Hello,

We place cutting machines in shoe and bag workshops, run them with our own people and pay for every repair. We need a CNC flatbed cutting table for leather, about 200 a year. It should be a mid-priced machine: sound where it wears, plain elsewhere.

The operator lays out one hide, sees the nested pattern projected on it and on a large screen, and starts the job. The machine then marks, punches and cuts without a tool change. The area that every tool reaches must be 1600 x 1000 mm, in leather up to 5 mm thick. Holes are 3 mm, with two punching tools ready at once. Cuts should lie within 0.5 mm of the drawing, and moves between cuts should reach 1 m/s. Hide and cut pieces must stay put.

A machine gets 2.5 m of width and 2.4 m of depth, under a 3.3 m ceiling. The upper floors limit it to 750 kg. The bed should be no higher than 900 mm. People press on it with up to 1000 N while smoothing a hide, and lean on the table's sides with 500 N.

Each place has a 380 V three-phase supply with a 32 A socket, of which you may draw 13 kW, and air at 6 bar through G1/4. The rooms are dry but full of leather dust; IP20 is enough. Someone will reach in while it runs, and it must stop for them.

We work one shift. Whatever drives the cutting tool should last 4000 running hours, and our fitter must be able to change it on site. He must also reach belts and electrics without dismantling the table.

We know you as a builder in tube, sheet and machined parts. You told us that you have no budget for casting or moulding tools, and that your deburring drum takes nothing longer than 300 mm.

Regards,
Cutting room operations

**Design reasoning**

**One hide, four tools, 2.4 m of floor**

The hide is a single piece, so nothing has to feed through. A moving bed would need 1.08 m for itself, another metre of travel and 0.43 m for the console, which breaks the 2.4 m limit. A conveyor bed would need a seal under a moving belt and gains nothing on single hides. I keep the bed still and move a gantry over it.

The tool is an oscillating knife. A laser chars leather, and a plain drag knife pulls at 5 mm hide. Beside the knife stand two punches and a pen. The outer punch is 106 mm to the right, so the carriage travels 1706 mm to give every tool the same 1600. The pen is 35 mm ahead of the knife. The gantry travels 1045 mm, and the tools share 1010 of it.

**Holding the hide flat**

Suction holds hide and offcuts without clamps in the tools' way. One open chamber would waste air wherever the hide doesn't reach, so eight sectors each have a valve. A 7.5 kW side-channel blower draws through them, limited to 300 mbar.

At that vacuum a bare 3 mm aluminium plate across a 465 mm bay would dish by millimetres. The deck is therefore a sandwich: two 3 mm skins on 15 mm honeycomb and bars, bonded on a flat table. A 4 mm felt mat lets air through and takes the blade's tip, which goes 1 mm deep. The mat is only taped on, because it wears.

A welded frame is never flat enough for that 1 mm. Twenty hollow jack screws level the deck to the tools by 3 mm either way, and a screw through each locks it.

**Moving the gantry square**

A screw with a 20 mm lead must turn at 3000 rpm for 1 m/s, and a 20 mm screw almost 2 m long whirls well below that. Steel-cord belts, 25 mm wide, do the job on both axes. With 24 teeth of 5 mm pitch and a 5:1 reducer, a motor turn moves 24 mm, so 3000 rpm gives 1.2 m/s.

Two Y motors could fight each other. One 750 W servo drives a 20 mm cross shaft at its middle instead. Each half carries about 5.5 N m over 1051 mm and twists by about 0.09 mm at the belt, equally on both sides while the head is in the middle. Driven from one end, the far side would lag by about 0.18 mm.

The servo gives 2.4 N m x 5 / 19.1 mm, or about 580 N after losses. I estimate 48 kg of gantry, which with the rotor acts like 56 kg, so it accelerates at about 10 m/s². At 1 m/s that is 28 J. The drive's 1700 N peak stops it in 28 / 1700, about 17 mm, plus 1 mm for each millisecond before it acts. Two 20 J shock absorbers at each end take the 28 J if the drive goes dead. The motor's 1.2 m/s would bring 40 J and leave them nothing in hand, so the drive must be capped at 1 m/s. The 400 W X servo gives 1.27 x 5 / 19.1 mm, about 310 N after losses, for a head of about 8 kg.

The beam is an 80 x 110 mm aluminium extrusion with 6.5 mm of wall left under the rails once their seats are milled. With a second moment of about 4 x 10⁶ mm⁴, an 80 N head at midspan bends it by 80 x 2035³ / (48 x 69,000 x 4 x 10⁶), about 0.05 mm. At 420 m a year it earns its own die, the one shaping tool that I allow. A steel tube of this size, with 4 mm of wall for the rails' M4 threads, would weigh about 11 kg a metre instead of 7.

**A knife that can be renewed**

A brushless motor turns a 0.75 mm crank at 18,000 rpm. A ball-bearing roller on the crank runs between the flanges of a hardened spool, which swivels on the rod, so the blade can steer endlessly while it strokes. Rod and spool weigh about 50 g and shake with 0.05 x 0.00075 x 1885², about 135 N. For a 626 roller rated at 2340 N, with the load swinging as a sine, that gives about 11,000 hours. Knocks across the running play may halve it. With the head cover off, motor, crank and roller draw out forwards as one after four screws.

A 100 W servo steers through a 3:1 belt: 0.32 x 3, or about 0.9 N m after losses. Lifts need only two positions and air is at hand, so cylinders do them. The knife's 20 mm bore presses with 188 N and lifts with 141 N, against about 2 kg of tool. The raised foot stands 18 mm above the mat, 13 mm above the thickest hide. Lowered on 5 mm leather it floats up by 7 of its 10 mm.

**A frame from saw, laser and mill**

Posts, rails and cross tubes are S235 tube, sawn and MIG welded. Their 4 mm wall gives an M4 screw one diameter of thread. Castings are out at 200 a year, and straightening a whole frame is hopeless, so only two flat-bar pads are made true. They are welded along the side beams and milled in one clamping of the finished frame. At the electrical plate, the service panel and the side housings, 3 mm gaps with shims absorb the welding error.

Most covers are 1.5 and 2 mm steel, laser-cut, folded and powder coated; the beam's hood is 2.5 mm aluminium. Blanks too long for the drum have their cut edges brushed to R0.3 before folding. Most head parts are milled from 6061 or turned. Rails, motors, valves and reducers are bought.

The Y rails run inside side housings, out of most of the dust. A bar from each post carries the housing's outer wall. If one bar takes the whole 500 N at 139 mm, it sees 69.5 N m / 2667 mm³, or 26 MPa.

Motor leads, signals and air follow the gantry in a drag chain on its side in the left housing, and the head in one behind the beam. Their 45 mm radius is 7.5 times the thickest line.

**Building it and getting back in**

The welded, milled and coated frame gets blower, valves and electrics, then the deck, then rails and cross shaft. The beam is built on a bench and set on its runners. The open belts are threaded and clamped, and slotted brackets square the gantry. Head, covers and mast follow. In service, six screws free a housing's outer cover, and a spanner then tensions the Y belt from the side; the X belt's idler sits inside the beam's end box. The large front panel and the door open by key, and two screws free the head cover.

**Check against the brief**

- Area: met, 1600 x 1010 mm shared by all tools.
- Leather 5 mm thick: clearance and foot travel met; cut quality to be tested.
- Holes: size and number met, two 3 mm punches; clean punching through 5 mm to be tested.
- 1 m/s: met, with the Y drive capped there; rated motor speed would give 1.2 m/s.
- 0.5 mm accuracy and hold on small pieces: to be tested.
- Space: 2270 x 2180 x 2975 mm, which leaves 230 mm of width and 220 mm of depth for the screens; to be checked once they are drawn. Height: met, 325 mm below the 3.3 m ceiling. Bed height: met, 800 of 900 mm.
- Mass: about 650 kg estimated, which leaves 100 kg for the screens; to be weighed with them.
- 1000 N on the bed: the frame holds. One cross tube taking it all at midspan sees 455 N m / 14,500 mm³, 31 MPa, where S235 yields at 235. The bonded deck is to be load-tested.
- 500 N on the sides: the bars hold, at 26 MPa of 235; the 2 mm cover's upper bend is the weak place and must be load-tested. 500 N on the flange's edge, 70 mm out, needs about 220 mm of bend to share it below yield; if it stays bent, the flange needs a stiffener.
- Supply: met. Rated loads add up to 10.2 kW, which leaves 2.8 kW for losses. The air inlet is G1/4.
- IP20: not met. Vents are 6 mm slots, but the gantry's legs run in slots 24 mm wide, which let the 12.5 mm test sphere through. Before release, spring-wound steel bands must close them before and behind each leg, with a plate round the cables behind the left one, and still leave the tools their 1000 mm; to be tested with the probe. The cabinet's fan vents also need filter mats against the leather dust; the model has none yet.
- 4000 hours: about 5500 expected of the roller with the knocks, but before cutting forces; wear of spool, bushes and motor isn't calculated. Nor is the crank's own bearing, which the roller's load overhangs; its life must be worked out before release. To be tested.
- Access and exchange on site: met as drawn. Keys open the electrics, six screws bare a Y belt, two the X belt's idler, and with the head cover off, four free the knife's motor, crank and roller. The screens must leave all this in reach.
- Price: not costed.
- Stopping for a person: not met. Three light barriers and three stop buttons brake the gantry, but the front light is a single beam 37 mm above the bed, and an arm held higher passes over it. The valve block also clears the right housing by only 4 mm. Both need a risk assessment. Before release, see-through screens, too high to reach over, must shut in bed and gantry all round, at the front between bed and console. Asking to open one stops the machine, and it stays locked until everything stands still.
- Projection: to be tested. The lens hangs 1.74 m above the bed, but 769 mm behind and 287 mm left of the area's middle, so the image needs aiming and correction. The large screen is a 1200 x 660 mm monitor on the mast.

In a quick stop the Y belt clamp must hold about 1070 N. With 12 teeth for each belt end I estimate a grip of 1110 N, and people rely on that stop, so 4% is too little. Each end therefore lies in 18 teeth, which grip 1110 x 18 / 12, about 1665 N, if they share the load evenly; I will pull-test that first. The model still lacks the steel bands with the plate round the cables, the filter mats, and the screens with their locks.

design.py (build123d, millimetres) builds the pieces and their assembly, and ends with product, the parts list, where each made piece names the folder of its shop programs. Part 1 of 5:

FILE: design.py
"""Flatbed leather cutter, 1600 x 1000: vacuum bed, belt-driven gantry, head with oscillating knife, two punches and pen, mast with monitor and projector."""

import functools
import math
import re
from typing import NamedTuple

from build123d import *


RIGHT, LEFT, BACK, FRONT, UP, DOWN = (1, 0, 0), (-1, 0, 0), (0, 1, 0), (0, -1, 0), (0, 0, 1), (0, 0, -1)
SIDES = (1, -1)
PITCH = {2.5: 0.45, 3: 0.5, 4: 0.7, 5: 0.8, 6: 1, 8: 1.25, 10: 1.5, 16: 2}  # ISO 261 coarse
CLEARANCE = {2.5: 2.9, 3: 3.4, 4: 4.5, 5: 5.5, 6: 6.6, 8: 9, 10: 11}  # ISO 273 medium
COUNTERBORE = {3: 6.5, 4: 8, 5: 10, 6: 11}
CLINCH = {3: (4.2, 6.3, 1.5), 4: (5.4, 7.9, 2)}  # self-clinching nuts: shank, body, height
LEAD_IN, N7, K5 = 0.5, -0.01, 0.006  # chamfer; how far a bearing's seats lie off its rings' sizes
BOND = 0.02  # play of a bearing's ring that slides in and is set with retaining compound
THIN, THICK = 1.5, 2  # sheet for panels, and for covers that carry load
EDGE_BREAK = 0.3  # the cut edges of large blanks are brushed to this radius before folding and coating, and are drawn square
SHIM = 3  # left between a rigid part and the welded frame, and made up with shims at its screws

# ---- Cabinet: welded tube frame
HALF_CAB, CAB_FRONT, DEPTH = 950, 220, 1650  # depth
TUBE, WIDE, WALL, CORNER = 40, 60, 4, 6  # the wall gives an M4 screw one diameter of thread
SPAN = HALF_CAB - TUBE  # half the room between the posts
FOOT_PLATE_Z, FOOT_PLATE_T = 35, 10
SILL_Z, SILL_TOP, LINTEL_Z, CAB_TOP = 105, 145, 670, 710
POST_YS = (CAB_FRONT + WIDE / 2, DEPTH - WIDE / 2)
CAB_MID = sum(POST_YS) / 2
MULLION_XS, MULLION_W, HEADER_Z = (177, 463), 30, 610
DOOR_XS, DOOR_PIVOT = (197, 446), (207, 231)
PANEL_XS, SERVICE_XS, PANEL_FLANGE, PANEL_GAP = (-908, 160), (480, 908), 22, 2
PULL_XS, PULL_Z, PULL_WINDOW = (-866, 118, 404), 376, (54, 80)
LOCK_DROP, SILL_VENT = 18, (345, 130)
LOCK_L, LOCK_SQUARE, CAM_REACH, CAM_T = 60.5, 7, 56, 3  # the cams turn behind post and mullions
HATCH_XS, HATCH_ZS, HATCH_HOLES = (515, 690), (183, 405), ((602, 317), (602, 270))
BREAKER_XS, BREAKER_ZS, BREAKER_DEEP = (785, 870), (452, 588), 40
AIR_XS, AIR_ZS, AIR_DEEP = (742, 898), (167, 335), 110
TRAY_XS, TRAY_YS, TRAY_Z = (185, 805), (CAB_FRONT, 550), 88
FLOOR_TOP = SILL_TOP + THIN
PLATE_Y, PLATE_XS, PLATE_SLOT, PLATE_SLOT_XS, PLATE_SLOT_Z = 500, (-860, 120), (400, 30), (-600, -160), 677  # electrical plate and its cable slots
BLOWER_X, BLOWER_YS, BLOWER_FEET, BLOWER_PORTS, BLOWER_PORT_Z, MOUNT_H = -450, (1000, 1260), 356, 152, 80, 20
FAN_Y, FAN_Z, FAN_HOLES, FAN_T = 520, 480, 105, 38  # from the middle of a side panel
GROMMET_XS, GROMMET_Y = (-405, -317, -240, -560), 200  # the cables of the console and the front light barrier come in here
PC_X, PC_W = 320, 180

# ---- Table
BED, HALF_TABLE, HALF_BED, HOUSING_TOP = 800, 1100, 970, 850
FRAME_TOP = CAB_TOP + WIDE
MAT_YS, MAT_T, SKIN, BAR, BAR_H = (120, 1200), 4, 3, 20, 15
JACK_D, JACK_L, JACK_GAP = 10, 17, 5  # twenty hollow jack screws M10 x 1 level the deck to the tools by 3 either way
DECK_Z, DECK_SIDE_Z = FRAME_TOP + JACK_GAP, 787
DECK_MID = sum(MAT_YS) / 2
CROSS_YS = (150, 520, 800, 1170, 1458)  # cross tubes
SEAT_T = 12  # flat bars, welded on where M6 and M8 screws need their thread
SECTOR = (HALF_BED / 2, (MAT_YS[1] - MAT_YS[0]) / 2)  # eight suction sectors
SECTOR_XS = tuple(k * SECTOR[0] for k in (-1.5, -0.5, 0.5, 1.5))
SUCTION_PITCH, SUCTION_D, PORT_D, PORT_OFFSET = 50, 3, 40, 40
DECK_SCREW_OFFSETS = (140, 510)  # from the middle of the deck
MANIFOLD_W, MANIFOLD_ZS, HANGER_T, HOSE_D, FILTER_DROP = 150, (620, 670), 6, 63, 60
RELIEF_THREAD, RELIEF_BORE = 59.6, 50  # G2
INLET_X, INLET_Z, INLET_Y, SUPPLY_HOLE = BLOWER_X - BLOWER_PORTS / 2, FLOOR_TOP + MOUNT_H + BLOWER_PORT_Z, 900, (640, 420)
EXHAUST_X, EXHAUST_Y = INLET_X + BLOWER_PORTS, 620
GASKET_T, GASKET_SQUEEZE, VALVE_SPIGOT = 40, 13, 22  # the foam rings under the deck stay squeezed by 25 to 40% wherever the jacks set it
APRON_HOLE_XS, APRON_HOLE_Z, APRON_HOLE_D = (-780, 0, 780), 755, 18
SLOT_U, SLOT_YS, SEAM_U = 1006, (130, 1480), 1029.5  # u: distance from the middle of the machine
OUTRIGGER_U, OUTRIGGER_T = 1089, 20
EYE_SLOT_AT, EYE_SLOT = (48, 837), (48, 5)  # a light barrier looks across the front of the bed through these slots
EYE_AT = (30, EYE_SLOT_AT[1])  # its lenses stand behind their front ends, ahead of all that the head reaches
EYE_T, EYE_HOLES, EYE_OFFSET, LEG_EYE = 11, 24, 9, (57, 74)  # two more look along the beam from leg to leg
REAR_STOP_X, REAR_STOP_Z = 800, 755  # emergency stops at the rear corners
CABLE_GATE, GATE_TOP = (1485, 1560), BED - 12  # notch for the gantry's cables under the rear deck

# ---- Y axis
Y_Z, PAD_T, PAD_H, PAD_YS, LEDGE = 740, 10, 44, (82, 1640), 2
PAD_U, SIDE_BEAM_YS = HALF_BED + PAD_T, (MAT_YS[0] + 3, PAD_YS[1])
Y_RAIL_MID, Y_RAIL_L, Y_BLOCK_PITCH, Y_RANGE = 815, 1310, 120, (-935, 110)  # blade and punches stay over the mat
SHAFT_Y, SHAFT_D, SHAFT_HOLE, Y_IDLER_Y, BEARING_BOLTS = 1545, 20, 27, 50, 90
Y_SENSOR_YS = (270, 1310, 1345)  # front limit, home, rear limit: a limit trips 5 past the range, the shock absorbers meet the legs at 12
FLAG, FLAG_HOLES, SENSOR_HOLES, SENSOR_H = (20, 32), (4, 14), 10.5, 12
# Belt drives: HTD 5M, 25 wide, on 24 teeth; 5:1 reducers give 24 mm a motor turn; tensioned to 300 N
BELT_PITCH, BELT_TEETH, BELT_W, BELT_IN, BELT_OUT, REDUCTION = 5, 24, 25, 18.55, 20.3, 5
IDLER_T, IDLER_RISE, IDLER_HOLES, IDLER_NOSE = 16, 55, (45, 75), 30
BELT_U = PAD_U + IDLER_T + IDLER_RISE
CLAMP_L, CLAMP_W, CLAMP_T, CLAMP_HOLES, CLAMP_TEETH = 184, 40, 5, (60, 32), 36  # each end of a belt lies in half of the teeth
BRACKET_SLOT, DOWEL_D, DOWEL_L = (11.5, CLEARANCE[5]), 8, 20  # each belt bracket shifts 3 either way, to square the gantry
DOWEL_SLOT = (10, DOWEL_D + 0.03)  # of each pair of dowels, one stands in a reamed hole of the saddle and one in a slot that points to it
STOP_T, STOP_H, STOP_L, STOP_HOLES, BUFFER_L, BUFFER_RISE = 16, 24, 33, 22, 15, 16
# The gantry brings 28 J at full speed; two shock absorbers at each end take 40 J
SHOCK_D, SHOCK_L, SHOCK_STROKE, SHOCK_TIP, SHOCK_RISE, SHOCK_BLOCK_H, SHOCK_HOLES = 14, 60, 12, 24, 37.5, 50, 28
REAR_SHOCK_IN = 15  # the rear pair is screwed so much further through its blocks
CHAIN_H, CHAIN_R, CHAIN_END_L, CHAIN_END_T = 20, 45, 30, 7  # the radius is 7.5 times the thickest line
# The Y chain lies on its side round the left leg: its fixed run outside, its moving run inside, its bend to the rear
Y_CHAIN_W, Y_CHAIN_U, Y_CHAIN_Z, Y_CHAIN_FIXED, Y_CHAIN_BEND, TOW_REACH, TOW_T, TOW_Z = 58, 1091, 781, 990, 1510, 135, 7, 12
Y_TRAY_T, Y_TRAY_U, Y_TRAY_YS = 3, 976.5, (102, 118, 420, 720, 1020, 1290, 1614, 1630)
# Under the tray, ties hold the gantry's leads clear of belt, pulley and belt bracket, and clips hold the sensors' lead clear of the runners
BUNDLE_U, BUNDLE_DROP, BUNDLE, BUNDLE_PITCH, BUNDLE_YS = 1083.5, 28.5, (13.4, 27.4), 7, (1000, 1120, 1320, 1450)
LEAD_U, LEAD_DROP, LEAD_EYE, TIE_PITCH, TIE_FOOT, TIE_HOLE = 990, 7, 3.4, 150, 3.5, 12
Y_TRAY_RISE, TOW_U = Y_CHAIN_Z - Y_TRAY_T - Y_Z - PAD_H / 2, Y_CHAIN_U - 2 * CHAIN_R + CHAIN_END_T


class Guide(NamedTuple):
    """A profile rail and its runner block, to the catalogue."""
    width: float
    high: float
    pitch: float
    screw: float
    sink: float
    top: float
    block: tuple
    holes: tuple
    thread: float


RAIL_20 = Guide(20, 17.5, 60, 5, 8.5, 30, (77.5, 44, 4.6), (36, 32), 5)
RAIL_15 = Guide(15, 15, 60, 4, 5.3, 28, (61.4, 34, 4.3), (26, 26), 4)
RAIL_12 = Guide(12, 8, 25, 3, 4.5, 13, (45.4, 27, 3), (20, 20), 3)


class Servo(NamedTuple):
    """The standard face of an AC servo motor."""
    flange: float
    spigot: float
    holes: float
    screw: float
    shaft: float
    reach: float
    length: float


class Slide(NamedTuple):
    """A compact air slide: a cylinder with a ball guide on its face."""
    bore: float
    rod: float
    stroke: float
    rise: float
    screw: float


PUNCH_SLIDE, PEN_SLIDE = Slide(16, 6, 25, 44, 35), Slide(8, 4, 20, 28, 20)
SERVO_750, SERVO_400, SERVO_100 = Servo(80, 70, 63.6, 5, 19, 35, 135), Servo(60, 50, 49.5, 4, 14, 30, 112), Servo(40, 30, 32.5, 4, 8, 25, 85)

# ---- Beam: origin in its front face, at the middle of the machine, on the bed
BEAM_Y, BEAM_D, BEAM_ZS, BEAM_XS = 1180, 80, (105, 215), (-1025, 1090)
BEAM_MID = sum(BEAM_ZS) / 2
LEG_U, LEG_T, SADDLE_T, SADDLE_US, SADDLE_W = PAD_U + RAIL_20.top, 15, 12, (965, 1025), 110
X_RAIL_ZS, X_RAIL_MID, X_RAIL_L, X_BLOCK_PITCH, X_RANGE = (BEAM_MID - 38, BEAM_MID + 38), 10, 1910, 120, (-1585, 121)
RAIL_SEAT = 1.5  # the rails lie in milled grooves, against their lower flanks
X_BELT_Y, X_PULLEY_X, X_IDLER_X, SHELF_ZS, END_PLATE_T = 11, -1070, 1120, (126, 136), 10
X_INPUT_DROP, X_INPUT_REACH, Y_INPUT_REACH = 42, 55, 80  # reducers
X_SENSOR_XS, X_SENSOR_Y = (-880, 820, 856), 7.5  # left limit, home, right limit, set as for Y
X_LEAD_Y = 60  # their lead is clipped under the beam
HOOD_HALF, HOOD_YS, HOOD_ZS, HOOD_T = 1104, (-21.5, 148.5), (231, 258), 2.5
TROUGH_XS, TROUGH_Z, X_CHAIN_W, X_CHAIN_HOLES, X_CHAIN_Y, X_CHAIN_FIXED, X_CHAIN_BEND = (-950, 1050), 136, 54, 40, 110, -60, 905
TROUGH_SLOT = (7.5, CLEARANCE[4])  # each of the trough's screws has 1.5 more room either way along the beam
END_BOX_X, END_BOX_ZS, BOX_SEAM_Z, MOTOR_BOX_SLOT = 1165, (85, 212), 130, (-1040, 165)

# ---- Head: origin on the knife's axis, on the bed; tools are drawn raised
KNIFE_X, KNIFE_AHEAD, LIFT, BITE = 710, 98.5, 20, 1  # lowered, blade and punches stand BITE deep in the mat
CARRIAGE_XS, CARRIAGE_ZS, CARRIAGE_MID, CARRIAGE_T, BRIDGE_X = (-72, 125), (56, 217), 32, 10, 47
CARRIAGE_BACK = KNIFE_AHEAD + RAIL_SEAT - RAIL_15.top
SPACER_BACK, SPACER_T, SPACER_RIB = KNIFE_AHEAD + X_BELT_Y - BELT_OUT, 10, 24
CARRIAGE_FACE = CARRIAGE_BACK - CARRIAGE_T
Z_RAIL_X, Z_RAIL_Z, Z_RAIL_L, Z_BLOCK_Z = 38, 116, 80, 130
SLIDE_YS, SLIDE_HALF, SLIDE_ZS = (35, CARRIAGE_FACE - RAIL_12.top), 54, (78, 150)
CYLINDER_Y, CYLINDER_ZS = sum(SLIDE_YS) / 2, (158, 214)
CASE_HALF, CASE_FRONT, CASE_ZS, CHAMBER_D, SERVO_PLATE_T = 24, -34, (78, 140), 29, 8  # knife housing
CRANK_Z, THROW, ROD_D, STEER_D, TUBE_ZS, DRIVE_PIN_Z = 119, 0.75, 8, 20, (36, 100), 62
C_TEETH, C_CENTRES, C_TAKE_UP, C_BELT_Z, C_BELT_W = (16, 48), 47, 2, 60, 9  # HTD 3M, 195 long
HOME_Z, HOME_GAP, COLLAR_D = 95, 0.4, 23.5  # the steering's home sensor
TUBE_FLATS = ((9.5, (C_BELT_Z - 14, C_BELT_Z - 6)), (10.25, (CASE_ZS[0] + 13, TUBE_ZS[1])))  # for the pulley's screw, and for the home sensor
BLADE_T, BLADE_SCREW_Z, BLADE_SEAT_Z, ROD_ZS, SPOOL_ZS, SPOOL_BORE = 0.63, 33, 38, (29, 131.54), (106.5, 131.5), 6
# Rod and spool, 50 g, shake with 135 N at 18000 rpm; under it the roller 626 (C 2340 N) lasts 11000 hours
ROLLER, CRANK_BEARING, CRANK_BEARING_Z, GROOVE_W, CRANK_FLAT = (6, 19, 6), (12, 24, 6), 13, 19.03, 6.2
FOOT_ZS, FOOT_T, SOLE_D, SOLE_EDGE, FOOT_FLOAT = (18, 26), 5, 28, 2, 10  # raised, the foot covers the blade's tip
FOOT_ROD_X, FOOT_ROD_D, FOOT_ROD_PITCH, GUIDE_T, GUIDE_ZS, FOOT_SPRING_D = 33, 6, 20, 18, (73, 101), 8.5
PUNCH_XS, PUNCH_BLOCK_ZS, PUNCH_SHANK, PUNCH_ZS, COUPLING_ZS = (72, 106), (64, 118), 6, (LIFT - BITE, LIFT - BITE + 30), (90, 112)
SLUG_BORE, SLUG_EXIT, SLUG_Z = 4.2, 7, 56  # the exit passes a slug 3 across and 5 thick, however it lies
PUNCH_BACK = CARRIAGE_FACE - PUNCH_SLIDE.rise
SPINDLE_BEARING_ZS, PUNCH_SPIGOT, SERVO_PLATE_HALF, GUARD_Z = (65, 85), 14, 28, 49.5
TABLE_W, TABLE_T, TABLE_HOLES, TABLE_ZS, TABLE_MOUNT_ZS, TABLE_BODY_ZS = 30, 10, 23, (76, 100), (122, 158), (84, 168)  # air slide tables
ADJUSTER_Y, ADJUSTER_ZS = -23, (191, 197)  # a stop screw sets each punch's depth
ARM_T, ARM_FRONT, PEN_X, PEN_Y, BARREL_D, BARREL_ZS, PEN_FLOAT = 8, -54, 81, -35, 22, (50, 122), 6
DRIVE_SLOT, CRANK_PIN, SPINDLE_FLAT = (6, 3.05), ((9, 3), (ROLLER[0] - BOND, 9)), (92, 100)
SPRING_Z, SPRING_D, SPRING_WIRE, SPRING_L = 89, 11, 0.7, 25  # the pen's
VALVE_Y, VALVE_Z, REGULATOR_AT = -5, 54, (20, 196)
COVER_FRONT, COVER_FACET, COVER_RIGHT, COVER_ZS, COVER_NOTCH = -98, 36, 55, (28, 195), (10, 122)
BOARD, BOARD_T, BOARD_HOLES, BOARD_RISE, HEAD_BOARD_AT = 52, 1.6, 44, 6, (-44, 188)

# ---- Console
CONSOLE_XS, CONSOLE_FRONT, CONSOLE_ZS, ARM_XS = (-495, -45), -430, (688, 785), (-465, -75)
KEYBOARD_AT, KEYBOARD, KEYBOARD_Z = (-316, -300), (308, 196), 760
STOP_AT, LAMP_AT, START_ATS, GREEN_AT = (-445, -55), (-368, -55), ((-322, -55), (-322, -122)), (-122, -108)
JOG_ATS = ((-368, -122), (-262, -108), (-213, -82), (-213, -134), (-164, -108), (-122, -60), (-122, -156), (-80, -108))

# ---- Mast
MAST_X, MAST_W, MAST_D, MAST_WALL, MAST_TOP, MAST_PLATE_T, MAST_PLATE_W, MAST_CAP_T = -75, 140, 80, 3, 2700, 6, 400, 10
MAST_FRONT = DEPTH + SEAT_T + MAST_PLATE_T
MAST_Y = MAST_FRONT + MAST_D / 2
MAST_ENTRY_Z, MAST_MONITOR_Z, MAST_EXIT_Z, CABLE_HOLE = 400, 1290, 2625, 40
MONITOR, MONITOR_Z, MONITOR_FRONT, VESA, VESA_T = (1200, 660), 1480, 1572, (400, 200), 5
POLE_D, POLE_WALL, POLE_BEND, BOOM_Z, BOOM_END, FLANGE_T = 32, 2, 100, 2885, 1130, 8
CROSS_Y, CROSS_XS, DROP_X, DROP_ZS, CLAMP_SIDE, CLAMP_OFFSET = 1540, (MAST_X - 240, MAST_X + 170), MAST_X - 146, (2610, 2965), 48, 40
DROP_Y = CROSS_Y - CLAMP_OFFSET
CRADLE_Z, CRADLE_T = 2660, 3
CRADLE_Y = DROP_Y - CLAMP_SIDE / 2
PROJECTOR_XS, PROJECTOR_ZS, PROJECTOR_T, LENS_X = (MAST_X - 388, MAST_X - 88), (2575, 2775), 105, MAST_X - 181


# ======== Places and screws ========
def at(origin, z=UP, x=None):
    """The place whose z axis points along z, and whose x axis along x."""
    return Plane(origin=origin, x_dir=x or (BACK if z[0] else RIGHT), z_dir=z).location


def turned_about(y):
    """A piece of the right side, and the same piece turned round for the left."""
    return [Pos(0, y, 0), Pos(0, y, 0) * Rot(0, 0, 180)]


def lifted(places, z):
    return [place * Pos(0, 0, z) for place in places]


def pair(pitch, middle=0):
    return (middle - pitch / 2, middle + pitch / 2)


def row(pitch, count, middle=0):
    return [middle + pitch * (k - (count - 1) / 2) for k in range(count)]


def grid(xs, ys, zs):
    many = lambda v: v if isinstance(v, (list, tuple)) else (v,)
    return [(x, y, z) for x in many(xs) for y in many(ys) for z in many(zs)]


class Screws:
    """Like screws: each bears at one of the seats, passes through grip, and ends in a thread, or in a clinch nut behind a sheet so thick."""

    def __init__(self, kind, d, length, grip, way, points, places=(Location(),), sheet=0):
        self.kind, self.d, self.length, self.grip, self.sheet = kind, d, length, grip, sheet
        self.seats = [place * at(point, way) for place in places for point in points]
        self.name, self.copies, self.nuts = f"{kind} screw M{d}x{length}", [], []

    def seen_from(self, place):
        return [place.inverse() * seat for seat in self.seats]


def rail_holes(guide, length):
    return row(guide.pitch, int((length - guide.width * 0.7) // guide.pitch) + 1)


def rail_screws(guide, length, screw, places):
    seat = guide.high - guide.sink
    return Screws("Cap", guide.screw, screw, seat, UP, grid(rail_holes(guide, length), 0, seat), places)


def block_screws(guide, screw, grip, places):
    return Screws("Cap", guide.thread, screw, grip, UP, grid(pair(guide.holes[0]), pair(guide.holes[1]), guide.top + grip), places)


HERE = Location()
BOTH = (HERE, Rot(0, 0, 180))
BEAM = Pos(0, BEAM_Y, BED)
HEAD = BEAM * Pos(KNIFE_X, -KNIFE_AHEAD, 0)

# Frame and panels
POSTS = [Pos(s * (HALF_CAB - TUBE / 2), y, 0) * Rot(0, 0, 90 - 90 * s) for s in SIDES for y in POST_YS]
FLANKS = turned_about(CAB_MID)
SILLS = [place * Pos(HALF_CAB - TUBE / 2, 0, SILL_Z + TUBE / 2) for place in FLANKS]
FRONT_SILL, FRONT_LINTEL, REAR_SILL, REAR_LINTEL = (Pos(0, y, z + TUBE / 2) for y in POST_YS for z in (SILL_Z, LINTEL_Z))
PLATE_BEARER, *BLOWER_BEARERS = (Pos(0, y, SILL_Z + TUBE / 2) for y in (CROSS_YS[1], *BLOWER_YS))
HEADER = Pos(sum(MULLION_XS) / 2, POST_YS[0], HEADER_Z + WIDE / 2)
SIDE_BEAMS = [Pos(s * (HALF_BED - WIDE / 2), 0, Y_Z) for s in SIDES]
CROSS_TUBES = [Pos(0, y, Y_Z) for y in CROSS_YS]
MANIFOLD = Pos(0, DECK_MID, sum(MANIFOLD_ZS) / 2)
CONSOLE_ARMS = [Pos(x, 0, CAB_TOP - 10) for x in ARM_XS]
FACE = Pos(0, CAB_FRONT, 0)
REAR_PANELS = [Pos(s * 567, DEPTH, 0) for s in SIDES]
CATCHES = [*(Pos(x, CAB_FRONT, LINTEL_Z) for x in (-780, 32)), Pos(410, CAB_FRONT, HEADER_Z)]
PULLS = [FACE * Pos(x, 0, PULL_Z) for x in PULL_XS]
LOCKS = [place * at((0, 0, -LOCK_DROP), BACK) for place in PULLS]
CAMS = [place * Pos(0, 0, LOCK_L) * Rot(0, 0, turn) for place, turn in zip(LOCKS, (180, 0, 0))]
CAM_SCREWS = Screws("Button", 5, 10, CAM_T, UP, [(0, 0, CAM_T)], CAMS)
PANEL_PINS = Screws("Cap", 4, 8, 0, UP, grid((-780, 32), CAB_FRONT + 14, SILL_TOP))  # their heads hold the front panel's foot
FANS = [place * at((HALF_CAB, y, FAN_Z), LEFT) for place in FLANKS for y in pair(2 * FAN_Y)]
BLOWER = Pos(BLOWER_X, sum(BLOWER_YS) / 2, FLOOR_TOP + MOUNT_H)
MOUNTS = [Pos(x, y, FLOOR_TOP) for x in pair(BLOWER_FEET, BLOWER_X) for y in BLOWER_YS]
COMPUTER = Pos(PC_X, CROSS_YS[1], FLOOR_TOP)
BREAKER = at((sum(BREAKER_XS) / 2, CAB_FRONT + BREAKER_DEEP, 527), FRONT)
AIR_UNIT = at((830, CAB_FRONT + AIR_DEEP, 270), FRONT)
FLOOR_SCREWS = Screws("Button", 4, 8, THIN, UP, grid(926, row(535, 3), FLOOR_TOP), FLANKS)
GLAND, GROMMETS = Pos(*SUPPLY_HOLE, FLOOR_TOP), [Pos(x, GROMMET_Y, CAB_TOP) for x in GROMMET_XS]
TUBE_PLUGS = [place * at((0, y, 0), way) for y, way in zip(SIDE_BEAM_YS, (FRONT, BACK)) for place in SIDE_BEAMS]
LINTEL_SCREWS = Screws("Button", 4, 8, THIN, UP, grid(row(700, 3), POST_YS[0], CAB_TOP + THIN))
SIDE_SCREWS = Screws("Button", 4, 8, THIN, RIGHT, grid(HALF_CAB + THIN, pair(POST_YS[1] - POST_YS[0]), (200, 620)) + grid(HALF_CAB + THIN, pair(470), SILL_Z + TUBE / 2), FLANKS)
REAR_SCREWS = Screws("Button", 4, 8, THIN, BACK, grid(row(340, 3), THIN, (SILL_Z + TUBE / 2, LINTEL_Z + TUBE / 2)), REAR_PANELS)
TRAY_SCREWS = Screws("Button", 4, 8, THIN, DOWN, grid((TRAY_XS[0] - 14, TRAY_XS[1] + 14), (POST_YS[0], CROSS_YS[1]), SILL_Z - THIN))
SERVICE_FOOT_SCREWS = Screws("Button", 4, 8, THIN, UP, grid((498, 712), CAB_FRONT + 14, SILL_TOP + THIN))
SERVICE_TOP_SCREWS = Screws("Button", 4, 10, THIN + SHIM, DOWN, grid((498, 712), CAB_FRONT + 14, LINTEL_Z - SHIM - THIN))
HATCH_SCREWS = Screws("Button", 3, 6, THIN, FRONT, grid((HATCH_XS[0] + 10, HATCH_XS[1] - 10), CAB_FRONT - THIN, (HATCH_ZS[0] + 40, HATCH_ZS[1] - 40)), sheet=THIN)
CATCH_SCREWS = Screws("Cap", 4, 16, 10, DOWN, grid(pair(30), 36, -10), CATCHES)
FAN_SCREWS = Screws("Button", 4, 10, THIN, DOWN, grid(pair(FAN_HOLES), pair(FAN_HOLES), -THIN), FANS)
BLOWER_SCREWS = Screws("Cap", 8, 12, 5, UP, [(0, 0, MOUNT_H + 5)], MOUNTS)
COMPUTER_SCREWS = Screws("Button", 4, 8, 2 + THIN, UP, grid(pair(PC_W + 24), 0, 2), [COMPUTER])
BREAKER_SCREWS = Screws("Cap", 3, 8, 4, UP, grid(0, pair(62), 4), [BREAKER], THIN)
GAUGE_PORT, COCK_PORT = at((0, 6, 56)), at((-34, 8, 40), LEFT)
AIR_SCREWS = Screws("Cap", 3, 8, 4, UP, grid(pair(76), 30, 4), [AIR_UNIT], THIN)
PIVOTS = [at((*DOOR_PIVOT, SILL_TOP), UP), at((*DOOR_PIVOT, HEADER_Z), DOWN)]

# Electrical plate: width, height and depth of each unit
on_plate = lambda x, z, rise=0: at((x, PLATE_Y - rise, z), FRONT)
INVERTER, DRIVE, CONTROLLER, SUPPLY, TOOL_SUPPLY, FILTER = (140, 230, 170), (65, 160, 170), (200, 120, 45), (50, 180, 115), (50, 230, 130), (70, 150, 60)
INVERTER_AT, CONTROLLER_AT, FILTER_AT, BOARD_AT = on_plate(-760, 520), on_plate(-280, 560), on_plate(-60, 260), on_plate(-110, 560)
DRIVE_ATS, SUPPLY_ATS = [on_plate(x, 550) for x in (-620, -540, -460)], [on_plate(x, 520) for x in (-10, 60)]
DIN_Z, DIN_H, DIN_L = 260, 7.5, 620
DIN_RAIL = on_plate(-510, DIN_Z)
FUSES_AT, CONTACTOR_AT, RELAY_AT, TERMINALS_AT = (on_plate(x, DIN_Z, DIN_H) for x in (-720, -610, -545, -370))
tabs = lambda size: grid(0, pair(size[1] + 14), 2)
UNIT_SCREWS = Screws("Cap", 4, 8, 2, UP, [(0, 0, 0)], [place * Pos(tab) for size, places in ((INVERTER, [INVERTER_AT]), (DRIVE, DRIVE_ATS), (CONTROLLER, [CONTROLLER_AT]), (SUPPLY, SUPPLY_ATS[:1]), (TOOL_SUPPLY, SUPPLY_ATS[1:]), (FILTER, [FILTER_AT])) for place in places for tab in tabs(size)], THICK)
# Earth studs: on the electrical plate and the service panel with a nut; in the frame, the beam and the mast tapped; in front panel and door pressed in flush
EARTHS = [on_plate(-160, DIN_Z), Pos(770, CAB_FRONT + 85, AIR_ZS[1] + THIN), at((-400, CAB_FRONT + 42, SILL_TOP), UP, BACK), BEAM * at((-990, BEAM_D, BEAM_ZS[1] - 7), BACK, LEFT),
          at((100, MAST_FRONT - MAST_PLATE_T, 300), FRONT), *(at((x, CAB_FRONT + THIN, 230), BACK) for x in (-600, 240))]
EARTH_SHEETS, LUG_SEAT, EARTH_STUDS = (THICK, THIN, 0, 0, 0), 1.4, EARTHS[5:]
EARTH_SCREWS = [Screws("Cap", 5, 12, LUG_SEAT + sheet, UP, [(0, 0, LUG_SEAT)], [place]) for place, sheet in zip(EARTHS, EARTH_SHEETS)]
DIN_SCREWS = Screws("Button", 4, 6, 1, UP, grid(pair(DIN_L - 30), 0, 1), [DIN_RAIL], THICK)
PLATE_FOOT_SCREWS = Screws("Button", 4, 8, THICK + THIN, UP, grid((-780, -370, 40), CROSS_YS[1] + 6, FLOOR_TOP + THICK))
PLATE_TOP_SCREWS = Screws("Button", 4, 10, THICK + SHIM, DOWN, grid((-780, -370, 40), CROSS_YS[1] + 6, CAB_TOP - SHIM - THICK))
board_posts = lambda z: grid(pair(BOARD_HOLES), pair(BOARD_HOLES), z)
CABINET_BOARD_SCREWS = Screws("Cap", 3, 12, BOARD_RISE + BOARD_T, UP, board_posts(BOARD_RISE + BOARD_T), [BOARD_AT], THICK)

# Bed
DECK = Pos(0, DECK_MID, DECK_Z)
BAR_Z = SKIN + BAR_H / 2
EDGE_BARS = [DECK * turn * Pos(HALF_BED - BAR / 2, 0, BAR_Z) for turn in BOTH]
LONG_BARS = [DECK * Pos(0, y, BAR_Z) for y in row(SECTOR[1] - BAR / 2, 3)]
SHORT_BARS = [DECK * turn * Pos(x, 0, BAR_Z) for turn in BOTH for x in row(SECTOR[0], 3)]
SECTORS = [DECK * turn * Pos(x, SECTOR[1] / 2, 0) for turn in BOTH for x in SECTOR_XS]
INNER_SECTORS = [SECTORS[k] * Pos(0, 0, SKIN + BAR_H) for k in (1, 2, 5, 6)]
EDGE_SECTORS = [SECTORS[k] * (Pos(0, 0, SKIN + BAR_H) if k % 4 else Pos(0, 0, 2 * SKIN + BAR_H) * Rot(0, 180, 0)) for k in (0, 3, 4, 7)]
VALVES = [Pos(x, DECK_MID, MANIFOLD_ZS[1]) * turn * Pos(0, PORT_OFFSET, 0) for x in SECTOR_XS for turn in BOTH]
VALVE_H = DECK_Z - MANIFOLD_ZS[1] - GASKET_T + GASKET_SQUEEZE  # to the shoulder that its foam ring stands on
FILTER_TOP, RELIEF_PORT = Pos(INLET_X, DECK_MID, MANIFOLD_ZS[0] - FILTER_DROP), at((-98, 0, -105), LEFT)
DECK_SCREWS = Screws("Cap", 4, 25, JACK_L, UP, grid((*pair(2 * HALF_BED - BAR), *row(SECTOR[0], 3)), [s * y for y in DECK_SCREW_OFFSETS for s in SIDES], JACK_L - JACK_GAP), [DECK])  # each locks the jack that it passes through
VALVE_SCREWS = Screws("Cap", 4, 12, 6, UP, grid(pair(72), 0, 6), VALVES)
APRON_SCREWS = Screws("Cap", 4, 8, THICK, FRONT, grid(APRON_HOLE_XS, MAT_YS[0] - THICK, APRON_HOLE_Z))
REAR_DECK_POINTS = grid(pair(2 * HALF_BED - WIDE), (1290, 1612), BED) + [(0, CROSS_YS[4], BED)]
REAR_DECK_SCREWS = Screws("Button", 4, 35, BED - FRAME_TOP, UP, REAR_DECK_POINTS)
INNER_SCREWS = [Screws("Button", 4, 10, THICK, (s, 0, 0), grid(s * (HALF_BED + THICK), row(415, 3, DECK_MID), DECK_SIDE_Z)) for s in SIDES]
SKIRT_SCREWS = [Screws("Button", 4, 8, THICK, (s, 0, 0), grid(s * (HALF_BED + THICK), (1410, 1622), DECK_SIDE_Z), sheet=THICK) for s in SIDES]
STRAPS = [Pos(s * 965, THICK, 780) * Rot(0, 90 - 90 * s, 0) for s in SIDES]
STRAP_SCREWS = Screws("Button", 4, 6, THICK, FRONT, [(18, -THICK, 0)], STRAPS, THICK)
OUTER_COVERS = turned_about(DEPTH / 2)
OUTER_SCREWS = Screws("Button", 4, 8, THICK, DOWN, grid(959, row(420, 4), CAB_TOP - THICK), OUTER_COVERS)
OUTRIGGER_X, OUTRIGGER_Z = OUTRIGGER_U - HALF_CAB + TUBE / 2, CAB_TOP - THICK - SHIM - OUTRIGGER_T
OUTRIGGER_SCREWS = Screws("Button", 4, 30, OUTRIGGER_T + SHIM, DOWN, [(OUTRIGGER_X, 0, OUTRIGGER_Z)], POSTS, THICK)
SHIMS = [seat * Pos(0, 0, -s.grip) for s in (PLATE_TOP_SCREWS, SERVICE_TOP_SCREWS, OUTRIGGER_SCREWS) for seat in s.seats]
FRONT_EYES = [at((s * (HALF_BED + THICK + EYE_T), *EYE_AT), (-s, 0, 0), (0, -s, 0)) for s in SIDES]
eye_holes = lambda z: grid(pair(EYE_HOLES), -EYE_OFFSET, z)
EYE_STUDS = [place * at(point, DOWN) for place in FRONT_EYES for point in eye_holes(EYE_T + THICK)]
REAR_STOPS = [at((x, DEPTH, REAR_STOP_Z), BACK) for x in pair(2 * REAR_STOP_X)]

# Y axis
on_pad = lambda s, y, along=BACK: at((s * PAD_U, y, Y_Z), (s, 0, 0), along)
Y_RAILS = [on_pad(s, Y_RAIL_MID) for s in SIDES]
Y_BLOCKS = [on_pad(s, y) for s in SIDES for y in pair(Y_BLOCK_PITCH, BEAM_Y + BEAM_D / 2)]
Y_BEARINGS = [on_pad(s, SHAFT_Y) for s in SIDES]
Y_STOPS = [on_pad(s, Y_RAIL_MID + e * (Y_RAIL_L / 2 + 1), (0, -e, 0)) for s in SIDES for e in SIDES]
SHOCK_SEATS = [place * at((0, 0, SHOCK_RISE), RIGHT) for place in Y_STOPS]
SHOCKS = [place * Pos(0, 0, further) for place, further in zip(SHOCK_SEATS, (REAR_SHOCK_IN, 0) * 2)]
Y_IDLERS = [on_pad(s, Y_IDLER_Y) for s in SIDES]
Y_PULLEYS = [at((s * BELT_U, SHAFT_Y, Y_Z), (-s, 0, 0), UP) for s in SIDES]
Y_SENSORS = [at((-HALF_BED - 6, y, Y_Z + PAD_H / 2), UP, LEFT) for y in Y_SENSOR_YS]
Y_REDUCER = Pos(0, SHAFT_Y, Y_Z)
Y_MOTOR = Y_REDUCER * Pos(0, 0, -Y_INPUT_REACH) * Rot(0, 0, 180)
Y_CHAIN = at((-Y_CHAIN_U, Y_CHAIN_BEND, Y_CHAIN_Z + Y_CHAIN_W / 2), RIGHT)
REDUCER_FOOT = CROSS_YS[4] + WIDE / 2 + SEAT_T - SHAFT_Y
Y_RAIL_SCREWS = rail_screws(RAIL_20, Y_RAIL_L, 16, Y_RAILS)
Y_BLOCK_SCREWS = block_screws(RAIL_20, 12, 7, Y_BLOCKS)
BEARING_SCREWS = Screws("Cap", 10, 20, 11, UP, grid(pair(BEARING_BOLTS), 0, 11), Y_BEARINGS)
BEARING_GRUBS = Screws("Set", 5, 6, 0, RIGHT, [(SHAFT_D / 2 + 6, 0, 29)], Y_BEARINGS)
idler_screws = lambda places: Screws("Cap", 6, 16, 8, UP, grid(IDLER_HOLES, 0, 8), places)
Y_STOP_SCREWS, Y_IDLER_SCREWS = Screws("Cap", 6, 50, 42, UP, grid(-STOP_T / 2, pair(SHOCK_HOLES), 42), Y_STOPS), idler_screws(Y_IDLERS)
sensor_screws = lambda places: Screws("Cap", 3, 20, SENSOR_H, UP, grid(0, pair(SENSOR_HOLES), SENSOR_H), places)
Y_SENSOR_SCREWS = sensor_screws(Y_SENSORS)
REDUCER_SCREWS = Screws("Cap", 6, 20, 10, BACK, grid(pair(110), REDUCER_FOOT + 10, pair(40)), [Y_REDUCER])
motor_screws = lambda m, length, place: Screws("Cap", m.screw, length, 7, DOWN, grid(pair(m.holes), pair(m.holes), -7), [place])
Y_MOTOR_SCREWS = motor_screws(SERVO_750, 16, Y_MOTOR)
input_grub = lambda m, place: Screws("Set", 4, 4, 0, RIGHT, [(m.shaft / 2 + 4, 0, 20)], [place])
Y_INPUT_GRUB, Y_OUTPUT_GRUB = input_grub(SERVO_750, Y_MOTOR), Screws("Set", 5, 6, 0, BACK, [(41, SHAFT_D / 2 + 6, 0)], [Y_REDUCER])
Y_TRAY_SCREWS = Screws("Cap", 3, 25, Y_TRAY_T + Y_TRAY_RISE, UP, grid(-Y_TRAY_U, Y_TRAY_YS, Y_CHAIN_Z))
Y_CHAIN_SCREWS = Screws("Button", 3, 6, 3, UP, grid(CHAIN_H + 7 - Y_CHAIN_U, pair(16, Y_CHAIN_FIXED + CHAIN_END_L / 2), Y_CHAIN_Z + 3))
under_tray = lambda u, ys: [at((-u, y, Y_CHAIN_Z - Y_TRAY_T), DOWN, BACK) for y in ys]
BUNDLE_TIES, Y_LEAD_CLIPS = under_tray(BUNDLE_U, BUNDLE_YS), under_tray(LEAD_U, row(TIE_PITCH, 6, sum(Y_SENSOR_YS[:2]) / 2))
tie_screws = lambda length, places: Screws("Button", 3, length, TIE_FOOT, UP, [(TIE_HOLE, 0, TIE_FOOT)], places)
Y_TIE_SCREWS = tie_screws(6, BUNDLE_TIES + Y_LEAD_CLIPS)

# Beam
LEGS = [BEAM * Pos(0, BEAM_D / 2, 0) * turn for turn in BOTH]
LEG_TOP, LEG_OUT = BEAM_ZS[0] - SADDLE_T, LEG_U + LEG_T
on_beam = lambda x, z, along=RIGHT, y=RAIL_SEAT: BEAM * at((x, y, z), FRONT, along)
X_RAILS = [on_beam(X_RAIL_MID, z) for z in X_RAIL_ZS]
X_BLOCKS = [on_beam(x, z) for z in X_RAIL_ZS for x in pair(X_BLOCK_PITCH, KNIFE_X + CARRIAGE_MID)]
X_STOPS = [on_beam(X_RAIL_MID + s * (X_RAIL_L / 2 + 1 + BUFFER_L), z, (-s, 0, 0), 0) for s in SIDES for z in X_RAIL_ZS]
X_IDLER = BEAM * at((X_IDLER_X, X_BELT_Y, BEAM_ZS[0]), DOWN, LEFT)
X_REDUCER = BEAM * Pos(X_PULLEY_X, X_BELT_Y, SHELF_ZS[0])
X_MOTOR = X_REDUCER * at((0, X_INPUT_REACH, -X_INPUT_DROP), FRONT)
X_PULLEY = BEAM * Pos(X_PULLEY_X, X_BELT_Y, BEAM_MID)
X_SENSORS = [BEAM * at((x, X_SENSOR_Y, BEAM_ZS[0]), DOWN, FRONT) for x in X_SENSOR_XS]
X_CHAIN = BEAM * Pos(X_CHAIN_BEND, X_CHAIN_Y, TROUGH_Z)
STUDS = [*(place * Pos(0, 0, IDLER_T) for place in Y_IDLERS), X_IDLER * Rot(180, 0, 0)]
DRAW_SCREWS = Screws("Hex", 6, 35, IDLER_NOSE - 8, LEFT, [(-IDLER_NOSE, 0, -IDLER_T / 2)], STUDS)  # a spanner turns them from the side once the belts are on
IDLER_END_SCREWS = Screws("Button", 6, 12, 1.6, UP, [(0, 0, IDLER_RISE + 17.6)], STUDS)
PULLEY_GRUBS = [Screws("Set", 5, 6, 0, BACK, [(0, d / 2 + 6, -20)], places) for d, places in ((SHAFT_D, Y_PULLEYS), (SERVO_400.shaft, [X_PULLEY]))]
Y_CLAMPS = [leg * Pos(BELT_U, 0, Y_Z - BED - BELT_OUT) * Rot(0, 0, 90) for leg in LEGS]
X_CLAMP = HEAD * at((CARRIAGE_MID, SPACER_BACK, BEAM_MID), BACK)
clamp_screws = lambda kind, length, grip, places: Screws(kind, 4, length, grip, DOWN, grid(row(CLAMP_HOLES[0], 3), pair(CLAMP_HOLES[1]), -grip), places)
Y_CLAMP_SCREWS, X_CLAMP_SCREWS = clamp_screws("Button", 10, 4, Y_CLAMPS), clamp_screws("Cap", 16, SPACER_T, [X_CLAMP])
SPACER_SCREWS = Screws("Cap", 5, 20, CARRIAGE_T, FRONT, grid(pair(14, CARRIAGE_MID), CARRIAGE_FACE, BEAM_MID + 5), [HEAD])  # in reach between the tools: without them the carriage slides off the belt clamp
BRACKET_SCREWS = Screws("Button", 5, 12, 4, RIGHT, grid(LEG_OUT + 4, pair(32), -62), LEGS)
TOW_SCREWS = Screws("Cap", 4, 16, TOW_T, RIGHT, grid(LEG_OUT + TOW_T, pair(24), TOW_Z), LEGS[1:])
Y_CHAIN_END_SCREWS = Screws("Cap", 4, 30, LEG_OUT + TOW_T - TOW_U, RIGHT, grid(LEG_OUT + TOW_T, -TOW_REACH - CHAIN_END_L / 2, pair(20, TOW_Z)), LEGS[1:])
LEG_EYES = [leg * at((LEG_U, e * LEG_EYE[0], LEG_EYE[1]), LEFT, (0, 0, e)) for leg in LEGS for e in SIDES]
EYE_SCREWS = Screws("Cap", 3, 20, EYE_T, UP, eye_holes(EYE_T), LEG_EYES)
# Dowels, pressed into each leg and into the beam's left end, locate the saddles; the right one finds its place along the beam on the runners
LEG_DOWELS = [leg * Pos(LEG_U + LEG_T / 2, y, LEG_TOP - DOWEL_L / 2) for leg in LEGS for y in pair(40)]
BEAM_DOWELS = [LEGS[1] * Pos(987, y, BEAM_ZS[0] - DOWEL_L / 2) for y in pair(36)]
SADDLE_SCREWS = Screws("Cap", 6, 20, 5, UP, grid(LEG_U + LEG_T / 2 - 1, row(40, 3), LEG_TOP + 5), LEGS)
BEAM_SCREWS = Screws("Cap", 6, 20, SADDLE_T, DOWN, grid((976, 998), pair(36), LEG_TOP), LEGS)
X_RAIL_SCREWS = rail_screws(RAIL_15, X_RAIL_L, 16, X_RAILS)
X_BLOCK_SCREWS = block_screws(RAIL_15, 10, 5.5, X_BLOCKS)
X_STOP_SCREWS, X_IDLER_SCREWS = Screws("Cap", 4, 20, 13, UP, grid(-STOP_T / 2, pair(STOP_HOLES), 13), X_STOPS), idler_screws([X_IDLER])
X_SENSOR_SCREWS = sensor_screws(X_SENSORS)
X_LEAD_CLIPS = [BEAM * at((x, X_LEAD_Y, BEAM_ZS[0]), DOWN) for x in row(2 * TIE_PITCH, 6, sum(X_SENSOR_XS[:2]) / 2)]
X_TIE_SCREWS = tie_screws(8, X_LEAD_CLIPS)
FLAGS = [LEGS[1] * at((LEG_U, 0, Y_Z - BED + 2), LEFT, FRONT), HEAD * at((FLAG[0] / 2, CARRIAGE_BACK, 71), BACK, LEFT)]
FLAG_SCREWS = [Screws("Button", 3, 8, THICK, UP, grid(0, FLAG_HOLES, THICK), [place]) for place in FLAGS]
END_X = BEAM_XS[0] - END_PLATE_T
END_PLATE_SCREWS = Screws("Cap", 5, 20, END_PLATE_T, LEFT, grid(END_X, pair(BEAM_D - 14, BEAM_D / 2), pair(96, BEAM_MID)), [BEAM])
SHELF_SCREWS = Screws("Cap", 5, 12, 5, RIGHT, grid(END_X + 5, (8, 22, 44), sum(SHELF_ZS) / 2), [BEAM])
X_REDUCER_SCREWS = Screws("Cap", 4, 16, 10, UP, grid(pair(44), pair(44), 10), [X_REDUCER])
X_MOTOR_SCREWS, X_INPUT_GRUB = motor_screws(SERVO_400, 16, X_MOTOR), input_grub(SERVO_400, X_MOTOR)
TROUGH_SCREWS = Screws("Button", 4, 8, THICK, BACK, grid(row(380, 6, sum(TROUGH_XS) / 2), BEAM_D + THICK, BEAM_ZS[0] + 14), [BEAM])
HOOD_SCREWS = Screws("Button", 4, 8, HOOD_T, BACK, grid(row(380, 6, sum(TROUGH_XS) / 2), HOOD_YS[1], 243), [BEAM], THICK)
MOTOR_BOX_SCREWS = Screws("Button", 4, 8, THIN, LEFT, grid(-HOOD_HALF, pair(20, X_BELT_Y), sum(SHELF_ZS) / 2), [BEAM])
END_BOX_SCREWS = Screws("Button", 4, 6, THIN, BACK, grid(1072, BEAM_D + THIN, pair(50, BEAM_MID)), [BEAM])
X_CHAIN_SCREWS = Screws("Button", 3, 8, 3, UP, grid(X_CHAIN_FIXED - X_CHAIN_BEND - 10, pair(X_CHAIN_HOLES), 3), [X_CHAIN], THICK)

# Head
on_carriage = lambda x, z, along=RIGHT: HEAD * at((x, CARRIAGE_FACE, z), FRONT, along)
Z_RAILS = [on_carriage(s * Z_RAIL_X, Z_RAIL_Z, UP) for s in SIDES]
Z_BLOCKS = [on_carriage(s * Z_RAIL_X, Z_BLOCK_Z, UP) for s in SIDES]
HEAD_BOARD = on_carriage(*HEAD_BOARD_AT)
C_MOTOR = HEAD * at((-C_CENTRES, 0, CASE_ZS[0]), DOWN)
CRANK = HEAD * at((0, CASE_FRONT, CRANK_Z), BACK)
PUNCHES = [HEAD * Pos(x, 0, 0) for x in PUNCH_XS]
FOOT_RODS = [HEAD * Pos(FOOT_ROD_X, y, FOOT_ZS[1]) for y in pair(FOOT_ROD_PITCH)]
HOME_SENSOR = at((0, -COLLAR_D / 2 - HOME_GAP, HOME_Z), FRONT)
PEN = HEAD * Pos(PEN_X, PEN_Y, 0)
TABLES = [*(HEAD * Pos(x, CARRIAGE_FACE, 0) for x in PUNCH_XS), HEAD * Pos(CARRIAGE_XS[1], PEN_Y, 0) * Rot(0, 0, -90)]
ARM_OUT = CARRIAGE_XS[1] + ARM_T
VALVE_BLOCK, REGULATOR = HEAD * Pos(ARM_OUT, VALVE_Y, VALVE_Z), HEAD * Pos(ARM_OUT, *REGULATOR_AT)
Z_RAIL_SCREWS = rail_screws(RAIL_12, Z_RAIL_L, 10, Z_RAILS)
Z_BLOCK_SCREWS = block_screws(RAIL_12, 10, 7, Z_BLOCKS)
CYLINDER_SCREWS = Screws("Cap", 4, 45, 38, FRONT, [(-13.5, CARRIAGE_FACE - 38, 166), (13.5, CARRIAGE_FACE - 38, 200)], [HEAD])
CASE_SCREWS = Screws("Cap", 4, 16, 8, BACK, grid(pair(30), SLIDE_YS[0] + 8, (102, 130)), [HEAD])
SERVO_PLATE_SCREWS = Screws("Cap", 4, 12, 3.5, DOWN, grid(pair(36), pair(36), CASE_ZS[0] - 3.5), [HEAD])
C_MOTOR_SCREWS = Screws("Cap", 4, 16, 5 + SERVO_PLATE_T, DOWN, [(s * SERVO_100.holes / 2, s * SERVO_100.holes / 2, -5) for s in SIDES], [C_MOTOR])
LID_SCREWS = Screws("Button", 3, 8, THICK, UP, grid(pair(39), 0, CASE_ZS[1] + THICK), [HEAD])
KNIFE_MOTOR_SCREWS = Screws("Cap", 3, 10, 4, DOWN, grid(pair(33), pair(33), -4), [CRANK])
CRANK_GRUB = Screws("Set", 3, 6, 0, LEFT, [(-8, 0, 7.5)], [CRANK])
SPOOL_SCREW = Screws("Cap", 3, 8, 0.8, UP, [(0, 0, ROD_ZS[1] + 0.8)], [HEAD])
BLADE_SCREW = Screws("Cap", 2.5, 4, BLADE_T, FRONT, [(0, -BLADE_T / 2, BLADE_SCREW_Z)], [HEAD])
GUIDE_SCREWS = Screws("Cap", 4, 25, GUIDE_T, RIGHT, grid(CASE_HALF + GUIDE_T, pair(42), GUIDE_ZS[1] - 7), [HEAD])
GUARD_SCREWS = Screws("Button", 3, 8, THIN, FRONT, grid(pair(16, -C_CENTRES - 5), -SERVO_PLATE_HALF - THIN, CASE_ZS[0] - 4.5), [HEAD])

C_GRUBS = Screws("Set", 3, 4, 0, FRONT, [(0, -TUBE_FLATS[0][0] - 4, C_BELT_Z - 10), (-C_CENTRES, 0.5 - SERVO_100.shaft / 2 - 4, C_BELT_Z + 9.5)], [HEAD])  # both bear on flats
table_screws = lambda s, places: Screws("Cap", 3, s.screw, s.rise - 16, FRONT, grid(pair(22), 16 - s.rise, TABLE_MOUNT_ZS), places)
TABLE_SCREWS, PEN_TABLE_SCREWS = table_screws(PUNCH_SLIDE, TABLES[:2]), table_screws(PEN_SLIDE, TABLES[2:])
DEPTH_SCREWS = Screws("Set", 4, 16, 0, UP, [(0, ADJUSTER_Y, TABLE_BODY_ZS[1] + LIFT + 16)], TABLES[:2])
PUNCH_BLOCK_SCREWS = Screws("Cap", 3, 40, PUNCH_BACK + 15, FRONT, grid(pair(TABLE_HOLES), -15, TABLE_ZS), PUNCHES)
PUNCH_MOTOR_SCREWS = Screws("Cap", 3, 8, 3, UP, [(s * TABLE_HOLES / 2, s * TABLE_HOLES / 2, PUNCH_BLOCK_ZS[1] + 3) for s in SIDES], PUNCHES)
COUPLING_GRUBS = Screws("Set", 3, 3, 0, FRONT, [(0, -6.5, 96), (0, -4.5, 107)], PUNCHES)
SLEEVE_GRUBS = Screws("Set", 3, 6, 0, FRONT, [(0, -13.97, sum(SPINDLE_BEARING_ZS) / 2 + 2.5)], PUNCHES)
PUNCH_GRUBS = Screws("Set", 4, 6, 0, FRONT, [(0, -PUNCH_SHANK / 2 - 6, 43)], PUNCHES)
ARM_SCREWS = Screws("Cap", 4, 16, ARM_T, RIGHT, grid(ARM_OUT, CARRIAGE_FACE + CARRIAGE_T / 2, (72, 110, 172)), [HEAD])
PEN_CLAMP_SCREWS = Screws("Cap", 3, 35, 30, FRONT, grid(pair(TABLE_HOLES), -PEN_SLIDE.rise - 30, TABLE_ZS[0]), TABLES[2:])
PEN_GRUB = Screws("Set", 3, 5, 0, LEFT, [(-13, 0, TABLE_ZS[0])], [PEN])
VALVE_BLOCK_SCREWS = Screws("Cap", 4, 12, 5, RIGHT, grid(5, pair(78), 12), [VALVE_BLOCK])
REGULATOR_SCREWS = Screws("Cap", 3, 10, 4, RIGHT, grid(4, pair(16), -20), [REGULATOR])
COVER_SCREWS = Screws("Button", 4, 8, THIN, LEFT, grid(CARRIAGE_XS[0] - THIN, CARRIAGE_FACE + CARRIAGE_T / 2, (76, 150)), [HEAD])
BRIDGE_SCREWS = Screws("Button", 4, 8, THICK, UP, grid(pair(30, BRIDGE_X), CARRIAGE_FACE + CARRIAGE_T / 2, CARRIAGE_ZS[1] + THICK), [HEAD])
X_CHAIN_END_SCREWS = Screws("Button", 3, 8, THICK, DOWN, grid(BRIDGE_X, pair(X_CHAIN_HOLES, KNIFE_AHEAD + X_CHAIN_Y), CARRIAGE_ZS[1]), [HEAD])
HEAD_BOARD_SCREWS = Screws("Cap", 3, 12, BOARD_RISE + BOARD_T, UP, board_posts(BOARD_RISE + BOARD_T), [HEAD_BOARD])

# Console
on_console = lambda xy: Pos(*xy, CONSOLE_ZS[1])
KEYS = Pos(*KEYBOARD_AT, KEYBOARD_Z)
KEY_RISE = KEYBOARD_Z - CONSOLE_ZS[0] - THICK
CONSOLE_TRAY_SCREWS = Screws("Button", 5, 10, THICK, DOWN, grid(ARM_XS, (-340, -40), CONSOLE_ZS[0]))
CONSOLE_SCREWS = [Screws("Button", 4, 8, THICK, way, grid(x, (-350, -50), CONSOLE_ZS[0] + 15), sheet=THICK) for x, way in zip(CONSOLE_XS, (LEFT, RIGHT))]
KEYBOARD_SCREWS = Screws("Cap", 4, 80, KEY_RISE + THICK, DOWN, grid(pair(160), pair(140), -KEY_RISE - THICK), [KEYS])

# Mast
MAST, MONITOR_AT = Pos(MAST_X, MAST_Y, 0), Pos(MAST_X, MONITOR_FRONT, MONITOR_Z)
VESA_AT = Pos(MAST_X, MAST_FRONT, MONITOR_Z)
MAST_SEATS = [Pos(0, DEPTH, z + TUBE / 2) for z in (SILL_Z, LINTEL_Z)]
MAST_GROMMETS = [*(MAST * at((0, MAST_WALL - MAST_D / 2, z), FRONT) for z in (MAST_ENTRY_Z, MAST_MONITOR_Z)), MAST * at((MAST_WALL - MAST_W / 2, 0, MAST_EXIT_Z), LEFT)]
CROSS_Z = BOOM_Z - CLAMP_OFFSET
POLE_CLAMPS = [at((MAST_X, CROSS_Y, BOOM_Z), UP, BACK), at((DROP_X, CROSS_Y, CROSS_Z), BACK, RIGHT)]
CRADLE = Pos(DROP_X, CRADLE_Y, CRADLE_Z)
POLE_CAPS = [at((CROSS_XS[0], CROSS_Y, CROSS_Z), LEFT), at((CROSS_XS[1], CROSS_Y, CROSS_Z), RIGHT), at((DROP_X, DROP_Y, DROP_ZS[1]), UP), at((DROP_X, DROP_Y, DROP_ZS[0]), DOWN)]
MAST_SCREWS = Screws("Cap", 8, 16, MAST_PLATE_T, BACK, grid((-175, 25, 175), MAST_FRONT, (SILL_Z + TUBE / 2, LINTEL_Z + TUBE / 2)))
MONITOR_SCREWS = Screws("Cap", 6, 16, VESA_T, BACK, grid(pair(VESA[0]), 0, pair(VESA[1])), [VESA_AT])
BOOM_SCREWS = Screws("Cap", 6, 16, FLANGE_T, UP, grid(pair(72), pair(50), MAST_TOP + FLANGE_T), [MAST])
POLE_GRUBS = [Screws("Set", 8, 8, 0, way, grid(*spots), POLE_CLAMPS) for way, spots in ((UP, (pair(26), 0, POLE_D / 2 + 8)), (DOWN, (0, pair(26), -CLAMP_OFFSET - POLE_D / 2 - 8)))]
CRADLE_GRUBS = Screws("Set", 8, 8, 0, BACK, grid(0, CLAMP_SIDE, pair(30)), [CRADLE])
CRADLE_SCREWS = Screws("Button", 5, 12, CRADLE_T, FRONT, grid(pair(52), -CRADLE_T, pair(40)), [CRADLE])
PROJECTOR_SCREWS = Screws("Cap", 4, 10, CRADLE_T, BACK, grid((-200, -60), 0, (-50, 80)), [CRADLE])


# ======== Features, added to the piece that is being built ========
def block(xs, ys, zs, mode=Mode.ADD):
    with Locations((sum(xs) / 2, sum(ys) / 2, sum(zs) / 2)):
        Box(abs(xs[1] - xs[0]), abs(ys[1] - ys[0]), abs(zs[1] - zs[0]), mode=mode)


def notch(xs, ys, zs):
    block(xs, ys, zs, Mode.SUBTRACT)


def boss(d, points, way, length, mode=Mode.ADD):
    with Locations(*[at(point, way) for point in points]):
        Cylinder(d / 2, length, align=(Align.CENTER, Align.CENTER, Align.MIN), mode=mode)


def bore(d, points, way, length):
    boss(d, points, way, length, Mode.SUBTRACT)


def seat(d, point, way, length):
    """A bore for a bearing or spigot, with a lead-in chamfer at its mouth."""
    bore(d, [point], way, length)
    with Locations(at(point, way)):
        Cone(d / 2 + LEAD_IN, d / 2, LEAD_IN, align=(Align.CENTER, Align.CENTER, Align.MIN), mode=Mode.SUBTRACT)


def outline(points, radius=0):
    """A polygon with rounded corners; a third number is that corner's own radius."""
    with BuildSketch() as sketch:
        Polygon(*[p[:2] for p in points], align=None)
        for p in points:
            if r := p[2] if len(p) > 2 else radius:
                fillet(sketch.vertices().sort_by_distance((*p[:2], 0))[0], r)
    return sketch.sketch


def rectangle(us, vs, radius=0):
    return outline([(us[0], vs[0]), (us[1], vs[0]), (us[1], vs[1]), (us[0], vs[1])], radius)


def key_slot(length, width):
    with BuildSketch() as sketch:
        SlotOverall(length, width)
    return sketch.sketch


def prism(sketch, axis, span, mode=Mode.ADD):
    """Extrudes a sketch of (y, z) along X, of (x, z) along Y, or of (x, y) along Z."""
    plane = {"X": Plane.YZ.offset(span[0]), "Y": Plane.XZ.offset(-span[0]), "Z": Plane.XY.offset(span[0])}[axis]
    extrude(plane * sketch, span[1] - span[0], dir={"X": RIGHT, "Y": BACK, "Z": UP}[axis], mode=mode)


def window(us, vs, axis, span, radius=2):
    prism(rectangle(us, vs, radius), axis, span, Mode.SUBTRACT)


def lathe(profile, mode=Mode.ADD):
    """Revolves a profile of (diameter, z) about Z."""
    revolve(Plane.XZ * outline([(d / 2, z) for d, z in profile]), Axis.Z, mode=mode)


def hexagon(across, span, mode=Mode.ADD):
    prism(outline([(across / math.sqrt(3) * math.cos(k * math.pi / 3), across / math.sqrt(3) * math.sin(k * math.pi / 3)) for k in range(6)]), "Z", span, mode)


def box_section(w, h, wall, corner=CORNER):
    with BuildSketch() as sketch:
        RectangleRounded(w, h, corner)
        RectangleRounded(w - 2 * wall, h - 2 * wall, corner - wall, mode=Mode.SUBTRACT)
    return sketch.sketch


def folded(path, t):
    """The section of a sheet that lies to the left of path, with an inside radius of one thickness at each bend."""
    ways = [(Vector(*b) - Vector(*a)).normalized() for a, b in zip(path, path[1:])]
    near, far = [], []
    for point, before, after in zip(path, [ways[0], *ways], [*ways, ways[-1]]):
        turn = before.cross(after).Z
        across = Vector(-(before + after).Y, (before + after).X) * (t / (1 + before.dot(after)))
        near.append((*point, 0 if abs(turn) < 1e-6 else 2 * t if turn > 0 else t))
        far.append((point[0] + across.X, point[1] + across.Y, 0 if abs(turn) < 1e-6 else t if turn > 0 else 2 * t))
    return outline(near + far[::-1])


def inset(span, by):
    return (span[0] + by, span[1] - by)
